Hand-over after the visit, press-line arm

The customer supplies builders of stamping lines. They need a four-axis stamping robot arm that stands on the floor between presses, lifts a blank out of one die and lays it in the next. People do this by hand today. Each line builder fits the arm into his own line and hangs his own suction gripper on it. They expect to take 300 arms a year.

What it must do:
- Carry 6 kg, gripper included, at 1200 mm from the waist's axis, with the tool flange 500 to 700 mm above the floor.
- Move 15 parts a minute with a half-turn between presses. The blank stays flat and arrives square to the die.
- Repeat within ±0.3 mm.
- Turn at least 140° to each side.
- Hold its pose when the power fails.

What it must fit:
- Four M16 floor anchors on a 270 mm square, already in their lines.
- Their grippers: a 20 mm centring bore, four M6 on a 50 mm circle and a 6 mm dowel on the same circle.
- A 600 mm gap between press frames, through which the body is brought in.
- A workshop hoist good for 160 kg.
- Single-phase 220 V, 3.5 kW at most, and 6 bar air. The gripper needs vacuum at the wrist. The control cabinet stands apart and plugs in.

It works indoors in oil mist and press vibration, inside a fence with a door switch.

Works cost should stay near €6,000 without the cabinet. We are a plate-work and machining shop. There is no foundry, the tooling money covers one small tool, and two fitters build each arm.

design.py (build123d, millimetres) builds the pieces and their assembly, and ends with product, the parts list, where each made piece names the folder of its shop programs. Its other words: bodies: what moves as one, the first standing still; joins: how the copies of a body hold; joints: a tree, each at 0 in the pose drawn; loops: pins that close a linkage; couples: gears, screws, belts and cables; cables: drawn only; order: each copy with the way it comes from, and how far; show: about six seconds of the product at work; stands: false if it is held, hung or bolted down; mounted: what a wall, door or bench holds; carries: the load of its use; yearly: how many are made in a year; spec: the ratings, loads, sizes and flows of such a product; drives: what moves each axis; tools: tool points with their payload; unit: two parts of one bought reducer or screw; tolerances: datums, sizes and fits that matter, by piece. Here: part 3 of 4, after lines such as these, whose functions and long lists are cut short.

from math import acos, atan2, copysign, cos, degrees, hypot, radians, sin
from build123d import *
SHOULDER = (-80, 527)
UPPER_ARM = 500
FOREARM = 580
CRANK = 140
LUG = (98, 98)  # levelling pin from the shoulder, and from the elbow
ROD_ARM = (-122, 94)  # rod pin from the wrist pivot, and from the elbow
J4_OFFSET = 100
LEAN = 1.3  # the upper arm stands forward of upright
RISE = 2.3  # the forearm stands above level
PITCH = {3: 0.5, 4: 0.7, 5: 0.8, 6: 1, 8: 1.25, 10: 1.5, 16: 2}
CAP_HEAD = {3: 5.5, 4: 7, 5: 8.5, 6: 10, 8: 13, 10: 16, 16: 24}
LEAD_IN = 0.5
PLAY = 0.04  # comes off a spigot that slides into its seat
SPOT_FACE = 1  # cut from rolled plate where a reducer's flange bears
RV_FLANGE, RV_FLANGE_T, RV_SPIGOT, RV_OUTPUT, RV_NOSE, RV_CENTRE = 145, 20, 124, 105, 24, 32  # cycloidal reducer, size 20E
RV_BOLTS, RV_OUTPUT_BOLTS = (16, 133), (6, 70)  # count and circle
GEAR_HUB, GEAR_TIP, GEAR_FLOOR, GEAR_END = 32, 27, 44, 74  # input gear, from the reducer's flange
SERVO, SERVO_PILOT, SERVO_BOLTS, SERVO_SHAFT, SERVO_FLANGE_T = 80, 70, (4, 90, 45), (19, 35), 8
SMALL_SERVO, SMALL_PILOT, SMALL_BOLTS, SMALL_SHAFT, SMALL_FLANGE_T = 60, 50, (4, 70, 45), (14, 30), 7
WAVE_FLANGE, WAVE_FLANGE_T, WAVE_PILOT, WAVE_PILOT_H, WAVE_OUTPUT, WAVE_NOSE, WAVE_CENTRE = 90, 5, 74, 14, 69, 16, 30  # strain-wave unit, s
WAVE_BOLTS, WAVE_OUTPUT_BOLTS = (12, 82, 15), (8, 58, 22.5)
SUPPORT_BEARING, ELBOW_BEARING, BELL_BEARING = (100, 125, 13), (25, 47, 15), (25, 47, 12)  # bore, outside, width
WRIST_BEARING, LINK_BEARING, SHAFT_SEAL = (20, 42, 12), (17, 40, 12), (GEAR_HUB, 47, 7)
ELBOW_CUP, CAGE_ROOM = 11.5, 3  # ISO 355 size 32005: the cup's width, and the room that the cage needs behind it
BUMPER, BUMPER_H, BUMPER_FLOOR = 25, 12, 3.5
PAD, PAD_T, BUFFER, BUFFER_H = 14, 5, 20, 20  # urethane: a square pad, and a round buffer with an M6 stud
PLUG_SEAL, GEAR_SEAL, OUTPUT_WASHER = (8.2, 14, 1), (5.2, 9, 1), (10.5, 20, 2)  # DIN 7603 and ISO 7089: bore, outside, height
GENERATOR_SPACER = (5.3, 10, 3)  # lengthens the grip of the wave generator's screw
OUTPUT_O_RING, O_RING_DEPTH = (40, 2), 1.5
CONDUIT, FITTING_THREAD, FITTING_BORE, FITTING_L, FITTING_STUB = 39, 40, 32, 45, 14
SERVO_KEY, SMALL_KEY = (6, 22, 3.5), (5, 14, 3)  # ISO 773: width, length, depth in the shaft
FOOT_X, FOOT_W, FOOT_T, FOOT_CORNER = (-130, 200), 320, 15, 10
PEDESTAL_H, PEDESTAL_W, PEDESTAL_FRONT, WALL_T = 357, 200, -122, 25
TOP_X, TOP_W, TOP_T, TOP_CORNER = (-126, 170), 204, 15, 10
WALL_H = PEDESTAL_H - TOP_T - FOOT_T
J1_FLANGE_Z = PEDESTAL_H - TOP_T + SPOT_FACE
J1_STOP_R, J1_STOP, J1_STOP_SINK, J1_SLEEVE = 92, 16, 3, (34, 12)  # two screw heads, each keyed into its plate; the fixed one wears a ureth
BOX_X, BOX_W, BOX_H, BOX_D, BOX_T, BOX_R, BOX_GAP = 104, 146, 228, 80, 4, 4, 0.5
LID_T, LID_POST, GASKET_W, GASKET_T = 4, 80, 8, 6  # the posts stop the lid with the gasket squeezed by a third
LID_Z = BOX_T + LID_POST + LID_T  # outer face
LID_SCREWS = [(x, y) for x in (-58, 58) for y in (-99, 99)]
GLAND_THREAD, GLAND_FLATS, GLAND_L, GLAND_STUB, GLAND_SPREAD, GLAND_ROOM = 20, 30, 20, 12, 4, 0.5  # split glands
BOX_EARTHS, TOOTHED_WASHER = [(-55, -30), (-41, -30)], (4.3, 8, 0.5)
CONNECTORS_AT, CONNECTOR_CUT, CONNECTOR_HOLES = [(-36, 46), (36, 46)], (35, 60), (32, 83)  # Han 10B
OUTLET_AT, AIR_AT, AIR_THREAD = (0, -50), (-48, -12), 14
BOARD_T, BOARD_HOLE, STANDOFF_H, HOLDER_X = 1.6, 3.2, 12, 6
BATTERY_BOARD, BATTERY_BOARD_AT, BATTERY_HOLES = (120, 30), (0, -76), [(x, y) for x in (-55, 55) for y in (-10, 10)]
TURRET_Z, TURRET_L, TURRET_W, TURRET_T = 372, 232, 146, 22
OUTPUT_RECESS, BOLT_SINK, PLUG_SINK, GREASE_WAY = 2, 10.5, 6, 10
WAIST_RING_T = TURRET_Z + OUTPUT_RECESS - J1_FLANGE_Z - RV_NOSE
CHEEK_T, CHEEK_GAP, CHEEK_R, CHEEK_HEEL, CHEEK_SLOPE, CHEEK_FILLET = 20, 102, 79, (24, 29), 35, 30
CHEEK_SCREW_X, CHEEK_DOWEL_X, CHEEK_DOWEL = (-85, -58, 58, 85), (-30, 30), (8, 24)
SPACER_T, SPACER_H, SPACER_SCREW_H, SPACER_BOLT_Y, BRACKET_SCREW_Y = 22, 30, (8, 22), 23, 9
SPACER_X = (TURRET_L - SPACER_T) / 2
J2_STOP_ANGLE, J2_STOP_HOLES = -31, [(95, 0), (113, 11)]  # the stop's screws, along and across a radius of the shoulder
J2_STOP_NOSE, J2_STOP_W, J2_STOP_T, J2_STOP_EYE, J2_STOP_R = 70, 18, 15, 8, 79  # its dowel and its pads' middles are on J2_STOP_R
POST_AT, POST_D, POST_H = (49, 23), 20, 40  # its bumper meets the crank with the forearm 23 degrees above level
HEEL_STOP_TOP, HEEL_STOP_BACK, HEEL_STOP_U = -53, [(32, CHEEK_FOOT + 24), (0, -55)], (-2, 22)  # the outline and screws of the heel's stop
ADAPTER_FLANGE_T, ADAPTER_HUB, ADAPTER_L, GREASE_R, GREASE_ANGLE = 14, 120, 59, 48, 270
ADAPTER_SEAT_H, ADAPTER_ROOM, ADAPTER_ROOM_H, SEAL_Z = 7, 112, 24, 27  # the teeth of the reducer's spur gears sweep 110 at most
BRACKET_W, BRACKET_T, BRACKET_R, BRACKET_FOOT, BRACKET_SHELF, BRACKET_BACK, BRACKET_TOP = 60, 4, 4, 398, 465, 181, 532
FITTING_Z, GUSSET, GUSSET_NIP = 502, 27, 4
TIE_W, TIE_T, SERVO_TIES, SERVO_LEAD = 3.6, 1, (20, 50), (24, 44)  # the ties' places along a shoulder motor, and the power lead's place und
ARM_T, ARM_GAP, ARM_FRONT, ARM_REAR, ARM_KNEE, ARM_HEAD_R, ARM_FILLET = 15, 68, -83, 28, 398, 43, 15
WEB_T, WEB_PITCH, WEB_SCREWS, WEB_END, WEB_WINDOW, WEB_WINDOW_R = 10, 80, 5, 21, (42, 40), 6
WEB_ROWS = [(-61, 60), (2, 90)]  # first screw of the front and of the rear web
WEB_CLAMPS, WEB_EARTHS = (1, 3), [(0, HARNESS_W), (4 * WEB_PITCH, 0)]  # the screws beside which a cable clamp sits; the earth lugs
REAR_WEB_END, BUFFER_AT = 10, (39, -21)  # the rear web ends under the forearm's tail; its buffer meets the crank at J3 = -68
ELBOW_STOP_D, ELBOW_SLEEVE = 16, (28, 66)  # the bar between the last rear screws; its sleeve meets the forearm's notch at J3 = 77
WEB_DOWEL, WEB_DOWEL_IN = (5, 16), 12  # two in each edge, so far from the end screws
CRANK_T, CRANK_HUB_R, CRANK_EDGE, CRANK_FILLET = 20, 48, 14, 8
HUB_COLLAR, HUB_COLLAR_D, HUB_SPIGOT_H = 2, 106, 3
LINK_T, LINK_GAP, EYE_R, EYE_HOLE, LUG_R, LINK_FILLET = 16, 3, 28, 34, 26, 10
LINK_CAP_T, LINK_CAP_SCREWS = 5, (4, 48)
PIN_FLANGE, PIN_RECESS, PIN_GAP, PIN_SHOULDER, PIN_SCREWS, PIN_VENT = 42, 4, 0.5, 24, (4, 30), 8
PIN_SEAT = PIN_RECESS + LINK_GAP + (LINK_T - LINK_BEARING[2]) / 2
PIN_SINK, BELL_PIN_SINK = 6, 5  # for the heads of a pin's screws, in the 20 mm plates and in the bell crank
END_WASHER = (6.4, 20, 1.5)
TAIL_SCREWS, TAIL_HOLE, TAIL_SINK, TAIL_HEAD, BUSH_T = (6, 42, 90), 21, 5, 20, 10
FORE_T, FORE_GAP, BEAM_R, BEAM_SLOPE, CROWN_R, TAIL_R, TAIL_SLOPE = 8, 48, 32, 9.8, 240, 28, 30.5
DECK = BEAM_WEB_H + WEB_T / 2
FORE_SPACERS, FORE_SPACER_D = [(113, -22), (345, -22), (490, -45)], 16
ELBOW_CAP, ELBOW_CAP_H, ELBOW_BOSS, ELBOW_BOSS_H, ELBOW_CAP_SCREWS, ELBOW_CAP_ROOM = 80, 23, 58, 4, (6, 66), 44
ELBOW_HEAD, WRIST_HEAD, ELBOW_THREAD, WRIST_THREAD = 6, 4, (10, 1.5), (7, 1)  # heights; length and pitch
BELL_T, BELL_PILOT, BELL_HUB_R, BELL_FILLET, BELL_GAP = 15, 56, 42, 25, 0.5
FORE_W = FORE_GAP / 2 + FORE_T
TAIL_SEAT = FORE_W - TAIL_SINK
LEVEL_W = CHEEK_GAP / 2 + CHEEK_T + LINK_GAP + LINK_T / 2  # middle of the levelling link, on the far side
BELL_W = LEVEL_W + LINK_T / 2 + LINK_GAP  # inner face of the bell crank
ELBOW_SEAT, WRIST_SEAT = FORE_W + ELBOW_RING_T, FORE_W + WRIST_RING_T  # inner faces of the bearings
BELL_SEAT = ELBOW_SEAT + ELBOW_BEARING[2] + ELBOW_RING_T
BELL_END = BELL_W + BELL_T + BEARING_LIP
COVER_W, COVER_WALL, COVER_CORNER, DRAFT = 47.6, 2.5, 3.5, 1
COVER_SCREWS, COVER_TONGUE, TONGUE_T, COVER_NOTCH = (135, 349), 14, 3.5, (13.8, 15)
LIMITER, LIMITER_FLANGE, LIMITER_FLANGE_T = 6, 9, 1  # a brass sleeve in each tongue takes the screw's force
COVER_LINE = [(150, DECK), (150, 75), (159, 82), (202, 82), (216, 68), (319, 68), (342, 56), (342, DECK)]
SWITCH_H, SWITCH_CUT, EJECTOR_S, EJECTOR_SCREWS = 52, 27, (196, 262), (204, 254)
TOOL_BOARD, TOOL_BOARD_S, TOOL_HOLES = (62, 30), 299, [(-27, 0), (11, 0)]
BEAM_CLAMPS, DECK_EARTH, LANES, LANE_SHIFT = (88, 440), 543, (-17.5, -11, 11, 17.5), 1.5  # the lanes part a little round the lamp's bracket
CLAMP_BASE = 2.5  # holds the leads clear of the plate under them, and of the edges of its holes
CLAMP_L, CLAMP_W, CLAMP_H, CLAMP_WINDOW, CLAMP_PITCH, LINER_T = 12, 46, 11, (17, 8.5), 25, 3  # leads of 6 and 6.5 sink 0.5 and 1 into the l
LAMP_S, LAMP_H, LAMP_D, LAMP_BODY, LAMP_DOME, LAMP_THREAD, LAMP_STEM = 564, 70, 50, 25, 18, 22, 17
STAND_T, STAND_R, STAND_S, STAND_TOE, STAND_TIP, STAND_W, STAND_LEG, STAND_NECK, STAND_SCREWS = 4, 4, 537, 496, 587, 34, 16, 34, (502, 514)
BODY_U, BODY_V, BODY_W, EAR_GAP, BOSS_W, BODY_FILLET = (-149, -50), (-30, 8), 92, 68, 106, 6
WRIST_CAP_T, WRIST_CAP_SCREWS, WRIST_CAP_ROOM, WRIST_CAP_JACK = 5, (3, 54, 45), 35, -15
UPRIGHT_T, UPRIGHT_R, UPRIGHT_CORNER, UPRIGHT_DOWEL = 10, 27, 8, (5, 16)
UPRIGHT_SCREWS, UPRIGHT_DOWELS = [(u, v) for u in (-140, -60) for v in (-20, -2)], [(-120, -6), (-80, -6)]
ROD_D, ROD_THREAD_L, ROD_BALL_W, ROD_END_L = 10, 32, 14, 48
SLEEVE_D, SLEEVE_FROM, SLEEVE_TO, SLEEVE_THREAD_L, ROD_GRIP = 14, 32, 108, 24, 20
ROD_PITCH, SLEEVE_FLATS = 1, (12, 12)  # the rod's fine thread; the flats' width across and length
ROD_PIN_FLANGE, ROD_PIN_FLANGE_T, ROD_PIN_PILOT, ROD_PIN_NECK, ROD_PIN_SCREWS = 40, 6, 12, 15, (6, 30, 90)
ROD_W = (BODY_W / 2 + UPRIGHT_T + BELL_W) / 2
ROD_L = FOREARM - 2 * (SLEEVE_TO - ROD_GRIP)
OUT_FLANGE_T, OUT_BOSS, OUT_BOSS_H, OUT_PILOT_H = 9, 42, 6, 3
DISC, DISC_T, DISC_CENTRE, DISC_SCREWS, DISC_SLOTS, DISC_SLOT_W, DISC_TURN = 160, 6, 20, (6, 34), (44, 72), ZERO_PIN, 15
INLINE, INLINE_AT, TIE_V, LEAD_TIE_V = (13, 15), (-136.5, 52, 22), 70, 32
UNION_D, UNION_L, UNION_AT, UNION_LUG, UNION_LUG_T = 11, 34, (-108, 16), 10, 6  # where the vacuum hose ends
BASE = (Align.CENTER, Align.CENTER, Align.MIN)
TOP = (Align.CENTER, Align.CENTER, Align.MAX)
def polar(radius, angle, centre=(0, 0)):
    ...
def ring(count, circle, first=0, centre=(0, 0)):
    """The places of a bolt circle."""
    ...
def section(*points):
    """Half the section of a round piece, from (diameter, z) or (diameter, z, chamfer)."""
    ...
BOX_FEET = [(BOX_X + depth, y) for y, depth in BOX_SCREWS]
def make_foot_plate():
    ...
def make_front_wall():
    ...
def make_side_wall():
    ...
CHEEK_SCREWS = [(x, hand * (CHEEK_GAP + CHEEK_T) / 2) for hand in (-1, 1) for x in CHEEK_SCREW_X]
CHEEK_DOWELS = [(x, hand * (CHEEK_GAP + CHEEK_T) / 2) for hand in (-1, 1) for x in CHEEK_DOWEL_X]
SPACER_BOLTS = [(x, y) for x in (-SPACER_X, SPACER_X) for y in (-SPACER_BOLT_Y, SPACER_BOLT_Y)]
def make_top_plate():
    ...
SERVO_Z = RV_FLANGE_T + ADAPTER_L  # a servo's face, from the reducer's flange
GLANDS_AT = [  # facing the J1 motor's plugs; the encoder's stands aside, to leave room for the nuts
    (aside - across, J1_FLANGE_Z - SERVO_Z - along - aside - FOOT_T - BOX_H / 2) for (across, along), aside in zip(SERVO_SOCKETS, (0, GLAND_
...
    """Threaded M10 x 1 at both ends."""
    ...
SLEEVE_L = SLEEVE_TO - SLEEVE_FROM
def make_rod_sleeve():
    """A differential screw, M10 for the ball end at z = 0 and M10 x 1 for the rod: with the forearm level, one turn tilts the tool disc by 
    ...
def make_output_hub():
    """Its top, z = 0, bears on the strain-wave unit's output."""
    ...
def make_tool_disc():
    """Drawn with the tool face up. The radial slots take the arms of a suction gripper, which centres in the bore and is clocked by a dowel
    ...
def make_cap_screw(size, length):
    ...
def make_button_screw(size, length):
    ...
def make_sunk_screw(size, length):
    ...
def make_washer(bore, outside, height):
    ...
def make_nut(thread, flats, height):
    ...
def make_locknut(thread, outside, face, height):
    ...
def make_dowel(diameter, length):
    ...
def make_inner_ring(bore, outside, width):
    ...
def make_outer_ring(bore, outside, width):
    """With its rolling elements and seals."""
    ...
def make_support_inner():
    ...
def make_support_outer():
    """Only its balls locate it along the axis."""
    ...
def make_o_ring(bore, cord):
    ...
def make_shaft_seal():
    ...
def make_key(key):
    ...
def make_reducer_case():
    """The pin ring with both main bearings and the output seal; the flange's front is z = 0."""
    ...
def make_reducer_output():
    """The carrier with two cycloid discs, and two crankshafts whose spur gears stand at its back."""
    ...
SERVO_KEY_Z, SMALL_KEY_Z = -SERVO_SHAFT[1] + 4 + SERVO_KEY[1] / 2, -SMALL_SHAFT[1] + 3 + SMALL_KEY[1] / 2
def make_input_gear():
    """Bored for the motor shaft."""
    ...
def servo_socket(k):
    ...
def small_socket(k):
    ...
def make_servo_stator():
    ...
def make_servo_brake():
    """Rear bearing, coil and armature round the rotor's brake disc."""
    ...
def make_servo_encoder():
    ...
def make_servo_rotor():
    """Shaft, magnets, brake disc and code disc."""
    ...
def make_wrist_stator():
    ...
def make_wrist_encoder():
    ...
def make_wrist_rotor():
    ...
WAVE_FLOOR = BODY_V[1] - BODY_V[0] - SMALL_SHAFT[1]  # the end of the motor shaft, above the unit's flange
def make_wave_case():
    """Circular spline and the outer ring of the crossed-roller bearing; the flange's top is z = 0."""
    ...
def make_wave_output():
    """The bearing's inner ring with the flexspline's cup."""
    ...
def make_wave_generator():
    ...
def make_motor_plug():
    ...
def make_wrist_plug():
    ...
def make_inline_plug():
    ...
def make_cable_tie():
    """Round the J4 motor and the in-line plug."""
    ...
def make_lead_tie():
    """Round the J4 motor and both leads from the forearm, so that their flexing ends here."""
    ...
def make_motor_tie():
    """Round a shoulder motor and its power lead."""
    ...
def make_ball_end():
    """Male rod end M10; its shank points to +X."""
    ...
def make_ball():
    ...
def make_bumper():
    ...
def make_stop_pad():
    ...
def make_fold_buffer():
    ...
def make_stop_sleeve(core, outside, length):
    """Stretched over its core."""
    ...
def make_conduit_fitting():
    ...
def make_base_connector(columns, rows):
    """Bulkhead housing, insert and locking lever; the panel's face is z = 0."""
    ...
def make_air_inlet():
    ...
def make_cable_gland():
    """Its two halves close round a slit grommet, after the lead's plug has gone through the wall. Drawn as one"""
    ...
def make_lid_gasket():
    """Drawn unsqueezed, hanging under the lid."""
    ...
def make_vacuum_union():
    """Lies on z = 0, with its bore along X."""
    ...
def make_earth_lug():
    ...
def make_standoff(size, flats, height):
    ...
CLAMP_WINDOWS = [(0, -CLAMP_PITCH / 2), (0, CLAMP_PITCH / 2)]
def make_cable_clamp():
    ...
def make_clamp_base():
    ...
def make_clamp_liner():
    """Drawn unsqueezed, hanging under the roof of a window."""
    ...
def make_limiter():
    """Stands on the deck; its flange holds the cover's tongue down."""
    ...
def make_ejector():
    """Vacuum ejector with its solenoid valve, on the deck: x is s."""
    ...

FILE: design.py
def make_pressure_switch():
    """Its bezel stands on z = 0; two catches hold it in the panel."""
    body = SWITCH_CUT - 0.4
    with BuildPart() as switch:
        Box(30, 30, 8, align=BASE)
        Box(body, body, 23, align=TOP)
        with BuildSketch(Plane.XZ):
            for hand in (-1, 1):
                Polygon(*[(hand * x, z) for x, z in ((body / 2, -COVER_WALL), (body / 2, -9), (SWITCH_CUT / 2 + 0.5, -COVER_WALL))][::hand], align=None)
        extrude(amount=4, both=True)
        with Locations((0, 3, 8)):  # display and keys
            Box(24, 16, 0.6, align=TOP, mode=Mode.SUBTRACT)
        with Locations((0, -10, 8)), GridLocations(8, 1, 3, 1):
            Box(5, 3, 0.8, align=BASE)
    return switch.part


def make_lamp_body():
    with BuildPart() as lamp:
        revolve(section((0, -LAMP_STEM), (LAMP_THREAD, -LAMP_STEM), (LAMP_THREAD, 0), (LAMP_D, 0, LEAD_IN), (LAMP_D, LAMP_BODY), (LAMP_D - 4, LAMP_BODY), (LAMP_D - 4, 16), (0, 16)), Axis.Z)
    return lamp.part


def make_lamp_dome():
    with BuildPart() as dome:
        with Locations((0, 0, LAMP_BODY)):
            Cylinder(LAMP_D / 2, LAMP_DOME, align=BASE)
        fillet(dome.edges().sort_by(Axis.Z)[-1], LAMP_DOME - 1)
        with Locations((0, 0, LAMP_BODY)):
            Cylinder((LAMP_D - 4 + PLAY) / 2, 5, align=TOP)
        with Locations((0, 0, LAMP_BODY - 5)):
            Cylinder(LAMP_D / 2 - 4, 12, align=BASE, mode=Mode.SUBTRACT)
    return dome.part


# ================================================================ where the links stand
def side(place, angle=0):
    """A link's frame at (x, z), turned forward by angle."""
    return Pos(place[0], 0, place[1]) * Rot(90, 0, 0) * Rot(0, 0, angle)


def moved(place, by):
    return place[0] + by[0], place[1] + by[1]

def at(frame, points, z=0, up=1):
    """Places in a frame, at height z, that point up (1) or down (-1)."""
    return [frame * Location((*point, z), (0 if up > 0 else 180, 0, 0)) for point in points]


def pair(frame, z, points=((0, 0),)):
    """Places at w = z on the near side and on the far side, pointing outward."""
    return at(frame, points, z) + at(frame, points, -z, -1)


def spot(frame, *point):
    return [round(value, 2) for value in (frame * Pos(*point)).position]


def way(frame, *direction):
    return [round(value, 5) for value in (frame * Pos(*direction)).position - frame.position]


ELBOW = polar(UPPER_ARM, 90 + LEAN, SHOULDER)
WRIST = polar(-FOREARM, -RISE, ELBOW)
FLIP = Rot(180, 0, 0)
WORLD = Location()
AT_PLATE = Pos(0, 0, TURRET_Z)
AT_SHOULDER, AT_ARM, AT_CRANK = side(SHOULDER), side(SHOULDER, LEAN), side(SHOULDER, -RISE)
AT_ELBOW, AT_ARM_HEAD, AT_FOREARM = side(ELBOW), side(ELBOW, LEAN), side(ELBOW, -RISE)
AT_WRIST, AT_BEAM = side(WRIST), side(WRIST, BEAM_SLOPE - RISE)
AT_DRIVE = side(polar(CRANK, -RISE, SHOULDER), LEAN)
AT_LEVEL = side(moved(SHOULDER, LUG), LEAN) * Pos(0, 0, -LEVEL_W)
AT_ROD = side(moved(WRIST, ROD_ARM), -RISE) * Pos(0, 0, -ROD_W)
AT_TAIL = AT_FOREARM * Pos(CRANK, 0, 0)
AT_DECK = AT_BEAM * Pos(0, DECK, 0) * Rot(-90, 0, 0)
AT_LAMP = AT_DECK * Pos(LAMP_S, 0, LAMP_H - DECK)
AT_SWITCH = AT_BEAM * Pos(*COVER_LINE[0], 0) * Rot(0, 0, -DRAFT) * Pos(0, SWITCH_H - DECK, 0) * Rot(0, -90, 0)
AT_WAVE = AT_WRIST * Pos(-J4_OFFSET, BODY_V[0], 0) * Rot(-90, 0, 0)
AT_J4_MOTOR = AT_WAVE * Pos(0, 0, BODY_V[1] - BODY_V[0])
AT_OUTPUT = AT_WAVE * Pos(0, 0, -WAVE_NOSE) * Rot(0, 0, DISC_TURN)
AT_DISC = AT_OUTPUT * Pos(0, 0, -OUT_FLANGE_T - OUT_BOSS_H) * FLIP
AT_BOX = Plane((BOX_X, 0, FOOT_T + BOX_H / 2), x_dir=(0, 1, 0), z_dir=(1, 0, 0)).location
AT_LID = AT_BOX * Pos(0, 0, LID_Z)
AT_BRACKET = Pos(TURRET_L / 2, 0, BRACKET_SHELF - BRACKET_T)
AT_INLINE = AT_WRIST * Pos(*INLINE_AT) * Rot(-90, 0, 0)
AT_UNION = AT_WRIST * Pos(*UNION_AT, -BODY_W / 2)
AT_WAIST_STOP = Pos(J1_STOP_R, 0, PEDESTAL_H)
AT_BUMPER = AT_PLATE * Pos(*POST_AT, TURRET_T + POST_H)
DRIVES = [Pos(0, 0, J1_FLANGE_Z) * FLIP, *pair(AT_SHOULDER, CHEEK_W - SPOT_FACE)]  # J1, J2, J3: z points from the reducer to the motor
OUTPUTS = [DRIVES[0], DRIVES[1] * Rot(0, 0, LEAN), DRIVES[2] * Rot(0, 0, RISE)]
MOTORS = [drive * Pos(0, 0, SERVO_Z) for drive in DRIVES]
GREASE_PORTS = [
    *[motor * Pos(*polar(GREASE_R, GREASE_ANGLE)) for motor in MOTORS],
    AT_PLATE * Pos(0, 0, TURRET_T - PLUG_SINK), AT_ARM * Pos(0, 0, ARM_GAP / 2) * FLIP, AT_CRANK * Pos(0, 0, HUB_SPIGOT_H - CRANK_W)]
WEBS = [AT_ARM * Plane((u - WEB_T / 2, v, 0), x_dir=(0, 1, 0), z_dir=(1, 0, 0)).location for u, v in WEB_ROWS]
EYES = [AT_DRIVE, AT_LEVEL * FLIP, AT_LEVEL * Pos(0, UPPER_ARM, 0), AT_DRIVE * Pos(0, UPPER_ARM, 0)]  # crank, lug, bell crank, tail: z points to the cap
PIN_BACK = PIN_SEAT + LINK_BEARING[2] / 2
LINK_PINS = [AT_CRANK * Pos(CRANK, 0, -PIN_BACK), AT_SHOULDER * Pos(*LUG, PIN_BACK - LEVEL_W) * FLIP, AT_ELBOW * Pos(*LUG, -LEVEL_W - PIN_BACK)]
ROD_PINS = [AT_WRIST * Pos(*ROD_ARM, -BODY_W / 2 - UPRIGHT_T) * FLIP, AT_ELBOW * Pos(*ROD_ARM, -BELL_W)]
ROD_ENDS = [AT_ROD, AT_ROD * Pos(FOREARM, 0, 0) * Rot(0, 0, 180)]
PIN_ENDS = [*[pin * Pos(0, 0, PIN_END) for pin in LINK_PINS], *[pin * Pos(0, 0, ROD_PIN_END) for pin in ROD_PINS], AT_TAIL * Pos(0, 0, -TAIL_SEAT) * FLIP]
ELBOW_CAPS = [AT_ARM_HEAD * Pos(0, 0, ARM_GAP / 2 + ARM_T), AT_ELBOW * Pos(0, 0, -BELL_W - BELL_T) * FLIP]
SHOULDER_STOPS = [AT_SHOULDER * Rot(0, 0, J2_STOP_ANGLE) * Pos(0, 0, w) for w in (CHEEK_GAP / 2 - J2_STOP_T, -CHEEK_GAP / 2)]
STOP_PADS = [
    *[stop * Pos(J2_STOP_R, hand * J2_STOP_W / 2, J2_STOP_T / 2) * Rot(-90 * hand, 0, 0) for stop in SHOULDER_STOPS for hand in (-1, 1)],
    AT_SHOULDER * Pos(HEEL_STOP_FACE, HEEL_STOP_TOP - PAD / 2, CRANK_T / 2 - CRANK_W) * Rot(0, -90, 0)]
AT_ELBOW_STOP = AT_ARM * Pos(*ARM_SCREWS[-1])
GLANDS = at(AT_BOX, GLANDS_AT, 0, -1)
EARTHS = [  # the lugs: two in the box, two on the turret, two on the upper arm and one on the forearm; each wire leaves along Y
    *at(AT_BOX, BOX_EARTHS, BOX_T),
    *[place * Rot(0, 0, turn) for place, turn in zip(at(AT_PLATE, TURRET_EARTHS, TURRET_T) + at(WEBS[0], WEB_EARTHS, WEB_T) + at(AT_DECK, [(DECK_EARTH, 0)]), (-90, 90, 90, -90, -90))]]
FITTINGS = [AT_LID * Pos(*OUTLET_AT), Pos(BRACKET_BACK, 0, FITTING_Z) * Rot(0, 90, 0)]
CLAMPS = [*at(WEBS[0], [(k * WEB_PITCH, 0) for k in WEB_CLAMPS], WEB_T), *at(AT_DECK, [(s, 0) for s in BEAM_CLAMPS]), AT_PLATE * Pos(*TURRET_CLAMP, TURRET_T)]
STANDOFFS = at(AT_BOX, BATTERY_POSTS, BOX_T) + at(AT_DECK, [(s, 0) for s in TOOL_POSTS])
AT_BATTERY_BOARD, AT_TOOL_BOARD = AT_BOX * Pos(*BATTERY_BOARD_AT, BOX_T + STANDOFF_H), AT_DECK * Pos(TOOL_BOARD_S, 0, STANDOFF_H)


def each(places, part, z=0):
    """Copies of one piece, each lifted by z from its place."""
    return [place * Pos(0, 0, z) * part for place in places]


def rings(frames, circle, z=0, up=1):
    """The places of a bolt circle in several frames."""
    return [place for frame in frames for place in at(frame, ring(*circle), z, up)]


if __name__ == "__main__":
    gusset_w = (BRACKET_W / 2 - BRACKET_T, -BRACKET_W / 2)
    gussets = [side((TURRET_L / 2 + BRACKET_T, BRACKET_SHELF - BRACKET_T), -90), side((BRACKET_BACK - BRACKET_T, BRACKET_SHELF), 90)]
    drive_bearings, level_bearings = ([EYES[k] * Pos(0, 0, -LINK_BEARING[2] / 2) for k in ends] for ends in ((0, 3), (1, 2)))
    web_dowels = [web * Pos(x, hand * (ARM_GAP - WEB_DOWEL[1]) / 2, WEB_T / 2) * Rot(-90 * hand, 0, 0) for web, row in zip(WEBS, WEB_DOWELS) for hand in (1, -1) for x in row]
    waist_ring = Pos(0, 0, J1_FLANGE_Z + RV_NOSE)
    bell_bearings = [AT_FOREARM * Pos(0, 0, -w) for w in (BELL_SEAT + BELL_BEARING[2], BELL_END)]
    along_rod = [end * Rot(0, 90, 0) for end in ROD_ENDS]
    under_generator = AT_WAVE * Pos(0, 0, WAVE_FLOOR - 3) * FLIP
    assembly = Compound(children=[
        Location() * make_foot_plate(),  # Foot plate-1
        Plane.YZ.location * Pos(0, FOOT_T + WALL_H / 2, PEDESTAL_FRONT) * make_front_wall(),  # Front wall-1
        *each([side((0, FOOT_T + WALL_H / 2)) * Pos(0, 0, w) for w in (PEDESTAL_W / 2 - WALL_T, -PEDESTAL_W / 2)], make_side_wall()),  # Side wall
        Pos(0, 0, PEDESTAL_H - TOP_T) * make_top_plate(),  # Top plate-1
        AT_BOX * make_junction_box(),  # Junction box-1
        AT_LID * Pos(0, 0, -LID_T) * make_box_lid(),  # Box lid-1
        AT_LID * Pos(0, 0, -LID_T) * make_lid_gasket(),  # Lid gasket-1
        *each(at(AT_BOX, LID_SCREWS, BOX_T), make_standoff(6, 10, LID_POST)),  # Lid post
        *each(at(WORLD, BOX_FEET, 0, -1), make_sunk_screw(6, 20)),  # Box screw
        *each(at(AT_LID, LID_SCREWS), make_button_screw(6, 12)),  # Lid screw
        AT_LID * Pos(*CONNECTORS_AT[0]) * make_base_connector(3, 6),  # Power connector-1
        AT_LID * Pos(*CONNECTORS_AT[1]) * make_base_connector(6, 7),  # Signal connector-1
        *each(at(AT_LID, CONNECTOR_SCREWS, 4), make_cap_screw(4, 8)),  # Connector screw
        AT_LID * Pos(*AIR_AT) * make_air_inlet(),  # Air inlet-1
        AT_LID * Pos(*AIR_AT, -LID_T) * FLIP * make_nut(AIR_THREAD, 17, 4),  # Air inlet nut-1
        *each(GLANDS, make_cable_gland()),  # Cable gland
        *each(at(AT_BOX, GLANDS_AT, BOX_T), make_nut(GLAND_THREAD, GLAND_FLATS, 4)),  # Gland nut
        *each(EARTHS, make_washer(*TOOTHED_WASHER)),  # Earth washer
        *each(EARTHS, make_earth_lug(), TOOTHED_WASHER[2]),  # Earth lug
        *each(EARTHS, make_button_screw(4, 8), TOOTHED_WASHER[2] + 1),  # Earth screw
        *each(STANDOFFS, make_standoff(3, 5.5, STANDOFF_H)),  # Standoff
        *each(STANDOFFS, make_button_screw(3, 6), STANDOFF_H + BOARD_T),  # Board screw
        AT_BATTERY_BOARD * make_battery_board(),  # Battery board-1
        *each(FITTINGS, make_conduit_fitting()),  # Conduit fitting
        *each([fitting * Pos(0, 0, -wall) * FLIP for fitting, wall in zip(FITTINGS, (LID_T, BRACKET_T))], make_nut(FITTING_THREAD, 48, 7)),  # Fitting nut
        *each(DRIVES, make_reducer_case()),  # Reducer case
        *each(OUTPUTS, make_reducer_output()),  # Reducer output
        *each(DRIVES, make_input_gear()),  # Input gear
        *each(DRIVES, make_o_ring(120, 2), RV_FLANGE_T + 3.35),  # Case O-ring
        *each([*[drive * Pos(0, 0, -RV_NOSE) for drive in DRIVES], waist_ring * Pos(0, 0, WAIST_RING_T - O_RING_DEPTH)], make_o_ring(*OUTPUT_O_RING), O_RING_DEPTH / 2),  # Output O-ring
        *each(DRIVES, make_motor_adapter(), RV_FLANGE_T),  # Motor adapter
        *each(DRIVES, make_shaft_seal(), RV_FLANGE_T + SEAL_Z),  # Shaft seal
        *each(rings(DRIVES[:1], RV_BOLTS, RV_FLANGE_T + ADAPTER_FLANGE_T), make_cap_screw(6, 45)),  # Waist reducer screw
        *each(rings(DRIVES[1:], RV_BOLTS, RV_FLANGE_T + ADAPTER_FLANGE_T), make_cap_screw(6, 50)),  # Shoulder reducer screw
        *each(GREASE_PORTS, make_washer(*PLUG_SEAL)),  # Plug seal
        *each(GREASE_PORTS, make_button_screw(8, 10), PLUG_SEAL[2]),  # Grease plug
        *each(MOTORS, make_servo_stator()),  # Servo stator
        *each(MOTORS, make_servo_brake()),  # Servo brake
        *each(MOTORS, make_servo_encoder()),  # Servo encoder
        *each(MOTORS, make_servo_rotor()),  # Servo rotor
        *each([motor * Pos(0, SERVO_SHAFT[0] / 2 - SERVO_KEY[2], SERVO_KEY_Z) for motor in MOTORS], make_key(SERVO_KEY)),  # Servo key
        *each([drive * Pos(0, 0, GEAR_TIP) * FLIP for drive in DRIVES], make_washer(*GEAR_SEAL)),  # Gear seal
        *each([drive * Pos(0, 0, GEAR_TIP) * FLIP for drive in DRIVES], make_cap_screw(5, 25), GEAR_SEAL[2]),  # Gear screw
        *each(rings(MOTORS, SERVO_BOLTS, SERVO_FLANGE_T), make_cap_screw(6, 20)),  # Servo screw
        *each([motor * servo_socket(k) for motor in MOTORS for k in (0, 1)], make_motor_plug()),  # Motor plug
        *each([motor * Pos(0, 0, z) for motor in MOTORS[1:] for z in SERVO_TIES], make_motor_tie()),  # Motor tie
        AT_WAIST_STOP * Pos(0, 0, -J1_STOP_SINK) * make_cap_screw(J1_STOP, 16),  # Waist stop-1
        AT_WAIST_STOP * make_stop_sleeve(CAP_HEAD[J1_STOP], *J1_SLEEVE),  # Waist sleeve-1
        waist_ring * make_waist_ring(),  # Waist ring-1
        AT_PLATE * make_turret_plate(),  # Turret plate-1
        *each(rings([AT_PLATE], RV_OUTPUT_BOLTS, TURRET_T - BOLT_SINK), make_cap_screw(10, 35)),  # Waist output screw
        AT_PLATE * Pos(-J1_STOP_R, 0, J1_STOP_SINK) * FLIP * make_cap_screw(J1_STOP, 16),  # Stop dog-1
        AT_PLATE * Pos(*POST_AT, TURRET_T) * make_stop_post(),  # Stop post-1
        AT_BUMPER * make_bumper(),  # Bumper-1
        AT_BUMPER * Pos(0, 0, BUMPER_FLOOR) * make_button_screw(8, 60),  # Post screw-1
        AT_SHOULDER * Pos(0, 0, -CRANK_W) * make_heel_stop(),  # Heel stop-1
        *each(at(AT_PLATE, HEEL_STOP_SCREWS, 9, -1), make_cap_screw(8, 30)),  # Heel stop screw
        *each(SHOULDER_STOPS, make_shoulder_stop()),  # Shoulder stop
        *each(pair(AT_SHOULDER, (CHEEK_GAP - CHEEK_DOWEL[1]) / 2, [J2_STOP_DOWEL]), make_dowel(*CHEEK_DOWEL)),  # Stop dowel
        *each(pair(AT_SHOULDER, CHEEK_W - 6.5, J2_STOP_SCREWS), make_cap_screw(6, 25)),  # Stop screw
        *each(STOP_PADS, make_stop_pad()),  # Stop pad
        *each(at(AT_PLATE, CHEEK_DOWELS, TURRET_T - CHEEK_DOWEL[1] / 2), make_dowel(*CHEEK_DOWEL)),  # Cheek dowel
        *each(at(AT_PLATE, CHEEK_SCREWS, 9, -1), make_cap_screw(8, 30)),  # Cheek screw
        *each(at(AT_PLATE, [(-SPACER_X, 0), (SPACER_X, 0)], TURRET_T), make_cheek_spacer()),  # Cheek spacer
        *each(at(AT_PLATE, SPACER_BOLTS, TURRET_T + SPACER_H - 9), make_cap_screw(8, 35)),  # Spacer bolt
        *each(pair(AT_SHOULDER, CHEEK_W - 6.5, SPACER_SCREWS), make_cap_screw(6, 25)),  # Spacer screw
        AT_SHOULDER * Pos(0, 0, CHEEK_GAP / 2) * make_near_cheek(),  # Near cheek-1
        AT_SHOULDER * Pos(0, 0, -CHEEK_GAP / 2) * make_far_cheek(),  # Far cheek-1
        AT_BRACKET * make_conduit_bracket(),  # Conduit bracket-1
        *each([place * Pos(0, 0, w) for place in gussets for w in gusset_w], make_gusset()),  # Gusset
        *each([Pos(TURRET_L / 2 + BRACKET_T, y, BRACKET_SCREW_Z) * Rot(0, 90, 0) for y in (-BRACKET_SCREW_Y, BRACKET_SCREW_Y)], make_cap_screw(6, 12)),  # Bracket screw
        AT_ARM * Pos(0, 0, ARM_GAP / 2) * make_near_arm_plate(),  # Near arm plate-1
        AT_ARM * Pos(0, 0, -ARM_GAP / 2) * make_far_arm_plate(),  # Far arm plate-1
        WEBS[0] * make_arm_web(),  # Arm web-1
        WEBS[1] * make_rear_web(),  # Rear web-1
        *each(web_dowels, make_dowel(*WEB_DOWEL)),  # Web dowel
        WEBS[1] * Pos(*BUFFER_AT, WEB_T) * make_fold_buffer(),  # Fold buffer-1
        AT_ELBOW_STOP * make_elbow_stop(),  # Elbow stop-1
        AT_ELBOW_STOP * Pos(0, 0, -ELBOW_SLEEVE[1] / 2) * make_stop_sleeve(ELBOW_STOP_D, *ELBOW_SLEEVE),  # Elbow sleeve-1
        *each(pair(AT_ARM, ARM_GAP / 2 + ARM_T - 5.5, ARM_SCREWS), make_cap_screw(5, 20)),  # Arm screw
        *each(rings([AT_ARM], RV_OUTPUT_BOLTS, ARM_GAP / 2, -1), make_washer(*OUTPUT_WASHER)),  # Output washer
        *each(rings([AT_ARM], RV_OUTPUT_BOLTS, ARM_GAP / 2, -1), make_cap_screw(10, 30), OUTPUT_WASHER[2]),  # Arm output screw
        AT_CRANK * Pos(0, 0, -OUTPUT_W) * make_support_inner(),  # Support bearing inner-1
        AT_ARM * Pos(0, 0, -OUTPUT_W) * make_support_outer(),  # Support bearing outer-1
        AT_CRANK * Pos(0, 0, -OUTPUT_W) * make_support_hub(),  # Support hub-1
        AT_CRANK * Pos(0, 0, -CRANK_W) * make_crank(),  # Crank-1
        *each(rings([AT_CRANK], RV_OUTPUT_BOLTS, CRANK_T - CRANK_W - BOLT_SINK), make_cap_screw(10, 40)),  # Crank screw
        AT_DRIVE * make_drive_link(),  # Drive link-1
        AT_LEVEL * make_levelling_link(),  # Levelling link-1
        *each(drive_bearings, make_inner_ring(*LINK_BEARING)),  # Drive bearing inner
        *each(drive_bearings, make_outer_ring(*LINK_BEARING)),  # Drive bearing outer
        *each(level_bearings, make_inner_ring(*LINK_BEARING)),  # Link bearing inner
        *each(level_bearings, make_outer_ring(*LINK_BEARING)),  # Link bearing outer
        *each(EYES[:3], make_link_cap(), LINK_T / 2),  # Link cap
        EYES[3] * Pos(0, 0, LINK_T / 2) * make_link_ring(),  # Link ring-1
        *each(rings(EYES, LINK_CAP_SCREWS, LINK_T / 2 + LINK_CAP_T), make_sunk_screw(3, 12)),  # Link cap screw
        *each(LINK_PINS, make_link_pin()),  # Link pin
        *each(rings(LINK_PINS[:2], PIN_SCREWS, PIN_RECESS + PIN_SINK - CRANK_T, -1), make_cap_screw(5, 16)),  # Link pin screw
        *each(rings(LINK_PINS[2:], PIN_SCREWS, PIN_RECESS + BELL_PIN_SINK - BELL_T, -1), make_cap_screw(5, 12)),  # Bell pin screw
        *each(PIN_ENDS, make_washer(*END_WASHER)),  # End washer
        *each(PIN_ENDS, make_button_screw(6, 16), END_WASHER[2]),  # End screw
        *each([place * FLIP for place in pair(AT_TAIL, FORE_GAP / 2)], make_tail_bush()),  # Tail bush
        *each(pair(AT_TAIL, FORE_W - 4.5, ring(*TAIL_SCREWS)), make_cap_screw(4, 12)),  # Tail screw
        AT_TAIL * Pos(0, 0, TAIL_SEAT) * make_tail_pin(),  # Tail pin-1
        AT_FOREARM * Pos(0, 0, FORE_GAP / 2) * make_near_forearm_plate(),  # Near forearm plate-1
        AT_FOREARM * Pos(0, 0, -FORE_GAP / 2) * make_far_forearm_plate(),  # Far forearm plate-1
        AT_DECK * Pos(0, 0, -WEB_T) * make_forearm_web(),  # Forearm web-1
        *each(at(AT_BEAM, FORE_SPACERS), make_forearm_spacer()),  # Forearm spacer
        *each(pair(AT_FOREARM, FORE_W - 5, FORE_SCREWS), make_cap_screw(5, 16)),  # Forearm screw
        AT_FOREARM * make_elbow_hub(),  # Elbow hub-1
        AT_FOREARM * Pos(-FOREARM, 0, 0) * make_nose_hub(),  # Nose hub-1
        *each(pair(AT_FOREARM, FORE_W, HUB_SCREWS), make_sunk_screw(5, 20)),  # Hub screw
        AT_FOREARM * make_elbow_shaft(),  # Elbow shaft-1
        *each([*pair(AT_FOREARM, FORE_W), AT_FOREARM * Pos(0, 0, -BELL_SEAT)], make_elbow_ring()),  # Elbow ring
        *each(pair(AT_FOREARM, ELBOW_SEAT), make_inner_ring(*ELBOW_BEARING)),  # Elbow bearing inner
        *each(pair(AT_ARM_HEAD, ELBOW_SEAT), make_outer_ring(*ELBOW_BEARING[:2], ELBOW_CUP)),  # Elbow bearing outer
        AT_FOREARM * Pos(0, 0, ELBOW_NUT) * make_locknut(25, 38, 32, 7),  # Elbow nut-1
        *each(ELBOW_CAPS, make_elbow_cap()),  # Elbow cap
        *each(rings(ELBOW_CAPS[:1], ELBOW_CAP_SCREWS, ELBOW_CAP_H - 4), make_cap_screw(4, 30)),  # Elbow cap screw
        *each(rings(ELBOW_CAPS[1:], ELBOW_CAP_SCREWS, ELBOW_CAP_H - 4), make_cap_screw(4, 45)),  # Bell screw
        AT_ELBOW * Pos(0, 0, -BELL_W) * FLIP * make_bell_hub(),  # Bell hub-1
        AT_ELBOW * Pos(0, 0, -BELL_W - BELL_T) * make_bell_crank(),  # Bell crank-1
        *each(bell_bearings, make_inner_ring(*BELL_BEARING)),  # Bell bearing inner
        *each(bell_bearings, make_outer_ring(*BELL_BEARING)),  # Bell bearing outer
        AT_FOREARM * Pos(0, 0, BELL_BEARING[2] - BELL_END) * make_inner_sleeve(),  # Inner sleeve-1
        AT_ELBOW * Pos(0, 0, BELL_BEARING[2] - BELL_END) * make_outer_sleeve(),  # Outer sleeve-1
        AT_BEAM * make_valve_cover(),  # Valve cover-1
        *each(at(AT_DECK, [(s, 0) for s in COVER_SCREWS]), make_limiter()),  # Cover sleeve
        *each(at(AT_DECK, [(s, 0) for s in COVER_SCREWS], TONGUE_T + LIMITER_FLANGE_T), make_cap_screw(4, 12)),  # Cover screw
        AT_SWITCH * make_pressure_switch(),  # Pressure switch-1

        AT_DECK * make_ejector(),  # Ejector-1
        *each(at(AT_DECK, [(s, 0) for s in EJECTOR_SCREWS], -WEB_T, -1), make_cap_screw(3, 16)),  # Ejector screw
        AT_TOOL_BOARD * make_tool_board(),  # Tool board-1
        *each(CLAMPS, make_clamp_base()),  # Clamp base
        *each(CLAMPS, make_cable_clamp(), CLAMP_BASE),  # Cable clamp
        *each([place for clamp in CLAMPS for place in at(clamp, CLAMP_WINDOWS, CLAMP_BASE + CLAMP_WINDOW[1])], make_clamp_liner()),  # Clamp liner
        *each(CLAMPS, make_button_screw(4, 20), CLAMP_BASE + CLAMP_H),  # Clamp screw
        AT_DECK * make_lamp_bracket(),  # Lamp bracket-1
        *each(at(AT_DECK, [(s, 0) for s in STAND_SCREWS], STAND_T), make_cap_screw(4, 10)),  # Lamp screw
        AT_LAMP * make_lamp_body(),  # Lamp body-1
        AT_LAMP * make_lamp_dome(),  # Lamp dome-1
        AT_LAMP * Pos(0, 0, -STAND_T) * FLIP * make_nut(LAMP_THREAD, 28, 8),  # Lamp nut-1
        AT_WRIST * make_wrist_body(),  # Wrist body-1
        AT_FOREARM * Pos(-FOREARM, 0, 0) * make_wrist_shaft(),  # Wrist shaft-1
        *each([place * FLIP for place in pair(AT_BEAM, WRIST_SEAT)], make_wrist_ring()),  # Wrist ring
        *each(pair(AT_BEAM, WRIST_SEAT), make_inner_ring(*WRIST_BEARING)),  # Wrist bearing inner
        *each(pair(AT_WRIST, WRIST_SEAT), make_outer_ring(*WRIST_BEARING)),  # Wrist bearing outer
        AT_BEAM * Pos(0, 0, WRIST_NUT) * make_locknut(20, 32, 26, 6),  # Wrist nut-1
        *each(pair(AT_WRIST, BOSS_W / 2), make_wrist_cap()),  # Wrist cap
        *each(rings(pair(AT_WRIST, BOSS_W / 2), WRIST_CAP_SCREWS, WRIST_CAP_T - 3), make_cap_screw(3, 10)),  # Wrist cap screw
        AT_WRIST * Pos(0, 0, -BODY_W / 2 - UPRIGHT_T) * make_upright(),  # Upright-1
        *each(at(AT_WRIST, UPRIGHT_DOWELS, -(BODY_W + UPRIGHT_DOWEL[1]) / 2), make_dowel(*UPRIGHT_DOWEL)),  # Upright dowel
        *each(at(AT_WRIST, UPRIGHT_SCREWS, -BODY_W / 2 - UPRIGHT_T, -1), make_cap_screw(5, 20)),  # Upright screw
        *each(ROD_PINS, make_rod_pin()),  # Rod pin
        *each(rings(ROD_PINS, ROD_PIN_SCREWS, -5.5, -1), make_cap_screw(4, 10)),  # Rod pin screw
        *each(ROD_ENDS, make_ball()),  # Rod end ball
        *each(ROD_ENDS, make_ball_end()),  # Rod end
        *each(along_rod, make_rod_sleeve(), SLEEVE_FROM),  # Rod sleeve
        *each(along_rod, make_nut(ROD_D, 16, 5), SLEEVE_FROM - 5),  # Rod end nut
        *each(along_rod, make_nut(ROD_D, 16, 5), SLEEVE_TO),  # Rod nut
        along_rod[0] * Pos(0, 0, SLEEVE_TO - ROD_GRIP) * make_levelling_rod(),  # Levelling rod-1
        AT_WAVE * make_wave_case(),  # Wave case-1
        AT_WAVE * Pos(0, 0, 3.35) * make_o_ring(70, 2),  # Wave O-ring-1
        AT_WAVE * Rot(0, 0, DISC_TURN) * make_wave_output(),  # Wave output-1
        AT_WAVE * make_wave_generator(),  # Wave generator-1
        *each(rings([AT_WAVE], WAVE_BOLTS, -WAVE_FLANGE_T, -1), make_cap_screw(3, 12)),  # Wave screw
        under_generator * make_washer(*GENERATOR_SPACER),  # Generator spacer-1
        under_generator * Pos(0, 0, GENERATOR_SPACER[2]) * make_cap_screw(5, 16),  # Generator screw-1
        AT_J4_MOTOR * make_wrist_stator(),  # Wrist stator-1
        AT_J4_MOTOR * make_wrist_encoder(),  # Wrist encoder-1
        AT_J4_MOTOR * make_wrist_rotor(),  # Wrist rotor-1
        AT_J4_MOTOR * Pos(0, SMALL_SHAFT[0] / 2 - SMALL_KEY[2], SMALL_KEY_Z) * make_key(SMALL_KEY),  # Wrist key-1
        *each(rings([AT_J4_MOTOR], SMALL_BOLTS, SMALL_FLANGE_T), make_cap_screw(4, 16)),  # Wrist motor screw
        *each([AT_J4_MOTOR * small_socket(k) for k in (0, 1)], make_wrist_plug()),  # Wrist plug
        AT_INLINE * make_inline_plug(),  # Inline plug-1
        AT_J4_MOTOR * Pos(0, 0, TIE_V - BODY_V[1]) * make_cable_tie(),  # Cable tie-1
        AT_J4_MOTOR * Pos(0, 0, LEAD_TIE_V - BODY_V[1]) * make_lead_tie(),  # Lead tie-1
        AT_UNION * make_vacuum_union(),  # Vacuum union-1
        AT_UNION * Pos(0, UNION_LUG, UNION_LUG_T) * make_cap_screw(3, 12),  # Union screw-1
        AT_OUTPUT * make_output_hub(),  # Output hub-1
        *each(rings([AT_OUTPUT], WAVE_OUTPUT_BOLTS, -OUT_FLANGE_T, -1), make_cap_screw(4, 16)),  # Output hub screw
        AT_DISC * make_tool_disc(),  # Tool disc-1
        *each(rings([AT_DISC], DISC_SCREWS, DISC_T), make_sunk_screw(4, 12)),  # Disc screw
    ])


# ================================================================ the product
RED, BLACK, PAINT, PLASTIC = "#e42b52 anodised aluminium", "#26272b anodised aluminium", "#232428 paint", "#1d1d20 plastic"
ALUMINIUM, STEEL, C45, ALLOY = "aluminium 6061-T6", "mild steel S235", "steel C45", "alloy steel 42CrMo4"
NEAR, FAR, UP, DOWN, FRONT, REAR = [0, -1, 0], [0, 1, 0], [0, 0, 1], [0, 0, -1], [-1, 0, 0], [1, 0, 0]
DECK_UP, DECK_DOWN = way(AT_DECK, 0, 0, 1), way(AT_DECK, 0, 0, -1)


def made(material, finish, *names, **more):
    return {name: {"folder": name.lower().replace(" ", "_"), "material": material, "finish": finish, **more} for name in names}


def bought(sold_as, *names, **more):
    return {name: {"bought": sold_as, **more} for name in names}


def screws(sold_as, *names):
    return bought(sold_as, *names, finish="blackened steel")


def thread(diameter, start, end, places=((0, 0),), male=False, pitch=None):
    """Threads along z."""
    return [{"male": male, "d": diameter, "pitch": pitch or PITCH[diameter], "from": [*place, start], "to": [*place, end]} for place in places]


def bearing(sold_as, name, grams=None):
    if grams is None:
        return bought(sold_as, f"{name} inner", f"{name} outer")
    return {f"{name} {part}": {"bought": sold_as, "finish": "steel", "material": "bearing steel 100Cr6", "grams": round(share * grams)} for part, share in (("inner", 0.35), ("outer", 0.65))}


def some(name, first=1, last=None):
    """The copies of a piece from first to last."""
    return [f"{name}-{k}" for k in range(first, (last or first) + 1)]


def one(*names, k=1):
    return [f"{name}-{k}" for name in names]


def batch(name, k, count):
    """The k-th set of count copies."""
    return some(name, (k - 1) * count + 1, k * count)


def both_rings(name, k=1):
    return one(f"{name} inner", f"{name} outer", k=k)


BIG_SERVO = "AC servo motor 80 mm 220 V 1 kW 3.18 N m, 3000 rpm rated and 6000 at most, with 24 V brake and absolute encoder"
WRIST_SERVO = "AC servo motor 60 mm 220 V 400 W 1.27 N m with absolute encoder"
CYCLOIDAL = "two-stage cycloidal reducer size 20E 167 N m, 81:1 at the waist and 121:1 at the shoulder"
STRAIN_WAVE = "strain wave reducer size 20 80:1 with crossed-roller bearing"
LAMP, BALL_END = "LED signal lamp 50 mm 24 V 2 W", "rod end M10 male ISO 12240-4"
CLAMP = "cable saddle clamp with base and rubber liners, four leads of 6 to 7 mm"

PIECES = {
    **made(STEEL, PAINT, "Foot plate", "Front wall", "Side wall", "Top plate", "Turret plate", "Cheek spacer", "Conduit bracket", "Gusset", "Junction box", "Box lid", "Lamp bracket"),
    **made(ALUMINIUM, RED, "Near cheek", "Far cheek", "Near arm plate", "Far arm plate", "Near forearm plate", "Far forearm plate"),
    **made(ALUMINIUM, BLACK, "Arm web", "Rear web", "Elbow stop", "Drive link", "Levelling link", "Link cap", "Link ring", "Forearm web", "Forearm spacer", "Elbow hub", "Nose hub", "Elbow cap", "Bell hub", "Bell crank", "Wrist body", "Upright", "Wrist cap"),
    **made(ALUMINIUM, "aluminium", "Tool disc"),
    **made(C45, "blackened steel", "Motor adapter", "Stop post", "Heel stop", "Support hub", "Crank", "Elbow ring", "Wrist ring", "Inner sleeve", "Outer sleeve"),
    **made(STEEL, "blackened steel", "Shoulder stop"),
    **made(C45, "zinc steel", "Waist ring"),
    **made(ALLOY, "blackened steel", "Link pin"),
    **made(ALLOY, "blackened steel", "Elbow shaft", threads=thread(25, ELBOW_NUT + ELBOW_THREAD[0], ELBOW_NUT - 3, male=True, pitch=ELBOW_THREAD[1])),
    **made(ALLOY, "blackened steel", "Wrist shaft", threads=thread(20, WRIST_NUT + WRIST_THREAD[0], WRIST_NUT - 2, male=True, pitch=WRIST_THREAD[1])),
    **made(ALLOY, "nickel", "Tail pin", "Rod pin"),
    **made("aluminium 7075-T6", "aluminium", "Output hub"),
    **made("aluminium 7075-T6", BLACK, "Tail bush"),
    **made("stainless steel 303", "stainless steel", "Levelling rod", threads=thread(ROD_D, 0, ROD_THREAD_L, male=True, pitch=ROD_PITCH) + thread(ROD_D, ROD_L, ROD_L - ROD_THREAD_L, male=True, pitch=ROD_PITCH)),
    **made(C45, "zinc steel", "Rod sleeve", threads=thread(ROD_D, 0, SLEEVE_THREAD_L) + thread(ROD_D, SLEEVE_L, SLEEVE_L - SLEEVE_THREAD_L, pitch=ROD_PITCH)),
    **made("ABS", PLASTIC, "Valve cover"),
    **made("FR4", "green", "Battery board", "Tool board"),
    **bought(CYCLOIDAL, "Reducer case", finish="blackened steel", material="steel", grams=1700),
    **bought(CYCLOIDAL, "Reducer output", finish="steel", material="steel", grams=3000, threads=thread(10, -RV_NOSE, 20 - RV_NOSE, ring(*RV_OUTPUT_BOLTS))),
    **bought(CYCLOIDAL, "Input gear", finish="steel", material="steel", grams=170),
    **bought(BIG_SERVO, "Servo stator", finish="aluminium", material="aluminium", grams=1750),
    **bought(BIG_SERVO, "Servo brake", finish=PAINT, material="steel", grams=900),
    **bought(BIG_SERVO, "Servo encoder", finish=PLASTIC, material="PBT-GF30", grams=150),
    **bought(BIG_SERVO, "Servo rotor", finish="steel", material="steel", grams=700, threads=thread(5, -SERVO_SHAFT[1], 12 - SERVO_SHAFT[1])),
    **bought(WRIST_SERVO, "Wrist stator", finish="aluminium", material="aluminium", grams=800),
    **bought(WRIST_SERVO, "Wrist encoder", finish=PLASTIC, material="PBT-GF30", grams=100),
    **bought(WRIST_SERVO, "Wrist rotor", finish="steel", material="steel", grams=300, threads=thread(5, -SMALL_SHAFT[1], 11 - SMALL_SHAFT[1])),
    **bought(STRAIN_WAVE, "Wave case", finish="blackened steel", material="steel", grams=350),
    **bought(STRAIN_WAVE, "Wave output", finish="steel", material="steel", grams=380, threads=thread(4, -WAVE_NOSE, 9 - WAVE_NOSE, ring(*WAVE_OUTPUT_BOLTS))),
    **bought(STRAIN_WAVE, "Wave generator", finish="steel", material="steel", grams=130),
    **bearing("thin-section ball bearing 61820-2RS 100x125x13", "Support bearing", 310),
    **bearing("taper roller bearing 32005 25x47x15", "Elbow bearing", 115),
    **bearing("angular-contact ball bearing 7004-2RS 20x42x12", "Wrist bearing", 68),
    **bearing("cylindrical roller bearing NUP203 E 17x40x12", "Drive bearing", 72),
    **bearing("BEARING 6005", "Bell bearing"),  # sealed and greased for life, as are the next
    **bearing("BEARING 6203", "Link bearing"),
    **bought(BALL_END, "Rod end", finish="zinc steel", material="steel", grams=50, threads=[{"male": True, "d": ROD_D, "pitch": PITCH[ROD_D], "from": [ROD_END_L, 0, 0], "to": [20, 0, 0]}]),
    **bought(BALL_END, "Rod end ball", finish="steel", material="steel", grams=17),
    **bought("locknut KM5 M25x1.5, self-locking", "Elbow nut", finish="steel", material="steel", grams=25, threads=thread(25, 0, 7, pitch=ELBOW_THREAD[1])),
    **bought("locknut KM4 M20x1, self-locking", "Wrist nut", finish="steel", material="steel", grams=19, threads=thread(20, 0, 6, pitch=WRIST_THREAD[1])),
    **bought("radial shaft seal 32x47x7", "Shaft seal", finish="black rubber", material="rubber NBR", grams=9),
    **bought("ORING 120x2", "Case O-ring", material="rubber NBR"),
    **bought("ORING 70x2", "Wave O-ring", material="rubber NBR"),
    **bought("ORING 40x2", "Output O-ring", material="rubber NBR"),
    **bought("parallel key ISO 773 6x6x22", "Servo key", finish="steel", material="steel", grams=6),
    **bought("parallel key ISO 773 5x5x14", "Wrist key", finish="steel", material="steel", grams=3),
    **bought("large washer 6.4x20x1.5", "End washer", finish="zinc steel", material="steel", grams=3.3),
    **bought("steel spacer 5.3x10x3", "Generator spacer", finish="zinc steel", material="steel", grams=1.3),
    **bought("flanged compression limiter M4, 6x4.5, knurled", "Cover sleeve", finish="brass", material="brass", grams=0.8),
    **bought("urethane stop bumper 25x12 with steel core", "Bumper", finish=PLASTIC, material="TPU", grams=14),
    **bought("urethane pad 14x14x5, 95 Shore A", "Stop pad", finish=PLASTIC, material="TPU", grams=1.2),
    **bought("urethane spring tube 34x23.5x12, 95 Shore A", "Waist sleeve", finish=PLASTIC, material="TPU", grams=6.5),
    **bought("urethane spring tube 28x15.5x66, 95 Shore A", "Elbow sleeve", finish=PLASTIC, material="TPU", grams=33),
    **bought("urethane buffer 20x20 with M6 steel stud", "Fold buffer", finish=PLASTIC, material="TPU", grams=12, threads=thread(6, -WEB_T, 0, male=True)),
    **bought("servo plug, straight, keyed, 250 V 15 A", "Motor plug", finish=PLASTIC, material="PBT-GF30 V0", grams=14),
    **bought("servo plug, angled, keyed, 250 V 9 A", "Wrist plug", finish=PLASTIC, material="PBT-GF30 V0", grams=14),
    **bought("in-line connector 4-pole, latched, 250 V 9 A", "Inline plug", finish="white plastic", material="PA6 V0", grams=10),
    **bought("cable tie 3.6 x 300", "Cable tie", "Lead tie", finish=PLASTIC, material="PA6", grams=1, flexible=True),
    **bought("cable tie 3.6 x 370", "Motor tie", finish=PLASTIC, material="PA6", grams=1.3, flexible=True),
    **bought("heavy-duty bulkhead connector size 10B, 18 poles + earth, 500 V 16 A", "Power connector", finish="grey paint", material="aluminium", grams=260),
    **bought("heavy-duty bulkhead connector size 10B, 42 poles + earth, 250 V 10 A", "Signal connector", finish="grey paint", material="aluminium", grams=260),
    **bought("conduit fitting M40x1.5 with cord grip", "Conduit fitting", finish=PLASTIC, material="PA6", grams=45, threads=thread(FITTING_THREAD, -FITTING_STUB, 0, male=True, pitch=1.5)),
    **bought("locknut M40x1.5, polyamide", "Fitting nut", finish=PLASTIC, material="PA6", grams=8, threads=thread(FITTING_THREAD, 0, 7, pitch=1.5)),
    **bought("push-in bulkhead union 6 mm M14x1", "Air inlet", finish="nickel", material="brass", grams=26, threads=thread(AIR_THREAD, -16, 0, male=True, pitch=1)),
    **bought("bulkhead nut M14x1", "Air inlet nut", finish="nickel", material="brass", grams=4, threads=thread(AIR_THREAD, 0, 4, pitch=1)),
    **bought("push-in union 6 mm with fixing lug", "Vacuum union", finish=PLASTIC, material="PBT-GF30", grams=5),
    **bought("split cable gland M20x1.5, for a lead of 6 to 8 mm with its plug on", "Cable gland", finish=PLASTIC, material="PC", grams=16, threads=thread(GLAND_THREAD, -GLAND_STUB, 0, male=True, pitch=1.5)),
    **bought("split gland locknut M20x1.5", "Gland nut", finish=PLASTIC, material="PA6", grams=2, threads=thread(GLAND_THREAD, 0, 4, pitch=1.5)),
    **bought("self-adhesive EPDM foam sealing tape 8x6", "Lid gasket", finish="black rubber", material="foam", grams=5),
    **bought("hexagon standoff M6x80 male-female", "Lid post", finish="zinc steel", material="steel", grams=53, threads=thread(6, -6, 0, male=True) + thread(6, LID_POST, LID_POST - 12)),
    **bought("ring terminal M4 4 mm2", "Earth lug", finish="tin", material="copper", grams=1.4),
    **bought("hexagon standoff M3x12 male-female", "Standoff", finish="brass", material="brass", grams=2.6, threads=thread(3, -6, 0, male=True) + thread(3, STANDOFF_H, STANDOFF_H - 6)),
    **bought(CLAMP, "Cable clamp", finish=PLASTIC, material="PA6", grams=3),
    **bought(CLAMP, "Clamp base", finish=PLASTIC, material="PA6", grams=1.5),
    **bought(CLAMP, "Clamp liner", finish="black rubber", material="rubber EPDM", grams=0.7),
    **bought("vacuum ejector with solenoid valve 24 V 1 W", "Ejector", finish="aluminium", material="aluminium", grams=110, threads=thread(3, 0, 9, [(s, 0) for s in EJECTOR_SCREWS])),
    **bought("digital vacuum switch 30 mm 24 V 1 W, panel mounting", "Pressure switch", finish="white plastic", material="PC", grams=45),
    **bought(LAMP, "Lamp body", finish=PLASTIC, material="PC", grams=45, threads=thread(LAMP_THREAD, -LAMP_STEM, 0, male=True, pitch=1.5)),
    **bought(LAMP, "Lamp dome", finish="white plastic", material="PC", grams=15),
    **bought("locknut M22x1.5, polyamide", "Lamp nut", finish=PLASTIC, material="PA6", grams=4, threads=thread(LAMP_THREAD, 0, 8, pitch=1.5)),
    **bought("ISO2338 8x24", "Cheek dowel", "Stop dowel"),
    **bought("ISO2338 5x16", "Upright dowel", "Web dowel"),
    **bought("ISO4035 M10", "Rod end nut"),
    **bought("ISO4035 M10x1", "Rod nut"),
    **bought("ISO7380 M8x10", "Grease plug", finish="zinc steel"),
    **bought("sealing ring DIN 7603 8x14x1", "Plug seal", finish="aluminium", material="aluminium", grams=0.3),
    **bought("sealing ring DIN 7603 5x9x1", "Gear seal", finish="copper", material="copper", grams=0.4),
    **bought("ISO4762 M5x16", "Link pin screw", finish="zinc steel"),
    **bought("ISO7089 M10", "Output washer"),
    **bought("ISO7380 M4x8", "Earth screw"),
    **bought("toothed lock washer DIN 6797 M4", "Earth washer", finish="zinc steel", material="steel", grams=0.13),
    **bought("ISO7380 M3x6", "Board screw"),
    **screws("ISO7380 M4x20", "Clamp screw"),
    **screws("ISO7380 M6x12", "Lid screw"),
    **screws("ISO7380 M6x16", "End screw"),
    **screws("ISO7380 M8x60", "Post screw"),
    **screws("ISO10642 M3x12", "Link cap screw"),
    **screws("ISO10642 M4x12", "Disc screw"),
    **screws("ISO10642 M5x20", "Hub screw"),
    **screws("ISO10642 M6x20", "Box screw"),
    **screws("ISO4762 M3x10", "Wrist cap screw"),
    **screws("ISO4762 M3x12", "Wave screw", "Union screw"),
    **screws("ISO4762 M3x16", "Ejector screw"),
    **screws("ISO4762 M4x8", "Connector screw"),
    **screws("ISO4762 M4x10", "Lamp screw", "Rod pin screw"),
    **screws("ISO4762 M4x12", "Tail screw", "Cover screw"),
    **screws("ISO4762 M4x16", "Wrist motor screw", "Output hub screw"),
    **screws("ISO4762 M4x30", "Elbow cap screw"),
    **screws("ISO4762 M4x45", "Bell screw"),
    **screws("ISO4762 M5x12", "Bell pin screw"),
    **screws("ISO4762 M5x16", "Forearm screw", "Generator screw"),
    **screws("ISO4762 M5x20", "Arm screw", "Upright screw"),
    **screws("ISO4762 M5x25", "Gear screw"),
    **screws("ISO4762 M6x12", "Bracket screw"),
    **screws("ISO4762 M6x20", "Servo screw"),
    **screws("ISO4762 M6x25", "Spacer screw", "Stop screw"),
    **screws("ISO4762 M6x45", "Waist reducer screw"),
    **screws("ISO4762 M6x50", "Shoulder reducer screw"),
    **screws("ISO4762 M8x30", "Cheek screw", "Heel stop screw"),
    **screws("ISO4762 M8x35", "Spacer bolt"),
    **screws("ISO4762 M10x30", "Arm output screw"),
    **screws("ISO4762 M10x35", "Waist output screw"),
    **screws("ISO4762 M10x40", "Crank screw"),
    **screws("ISO4762 M16x16", "Stop dog", "Waist stop"),
}


def drive_case(k):
    """What stands still of drive k."""
    return [*one("Reducer case", "Case O-ring", "Motor adapter", "Shaft seal", "Servo stator", "Servo brake", "Servo encoder", "Plug seal", "Grease plug", k=k), *batch("Servo screw", k, 4), *batch("Motor plug", k, 2)]


def drive_output(k):
    return one("Reducer output", "Output O-ring", k=k) + one("Plug seal", "Grease plug", k=k + 3)
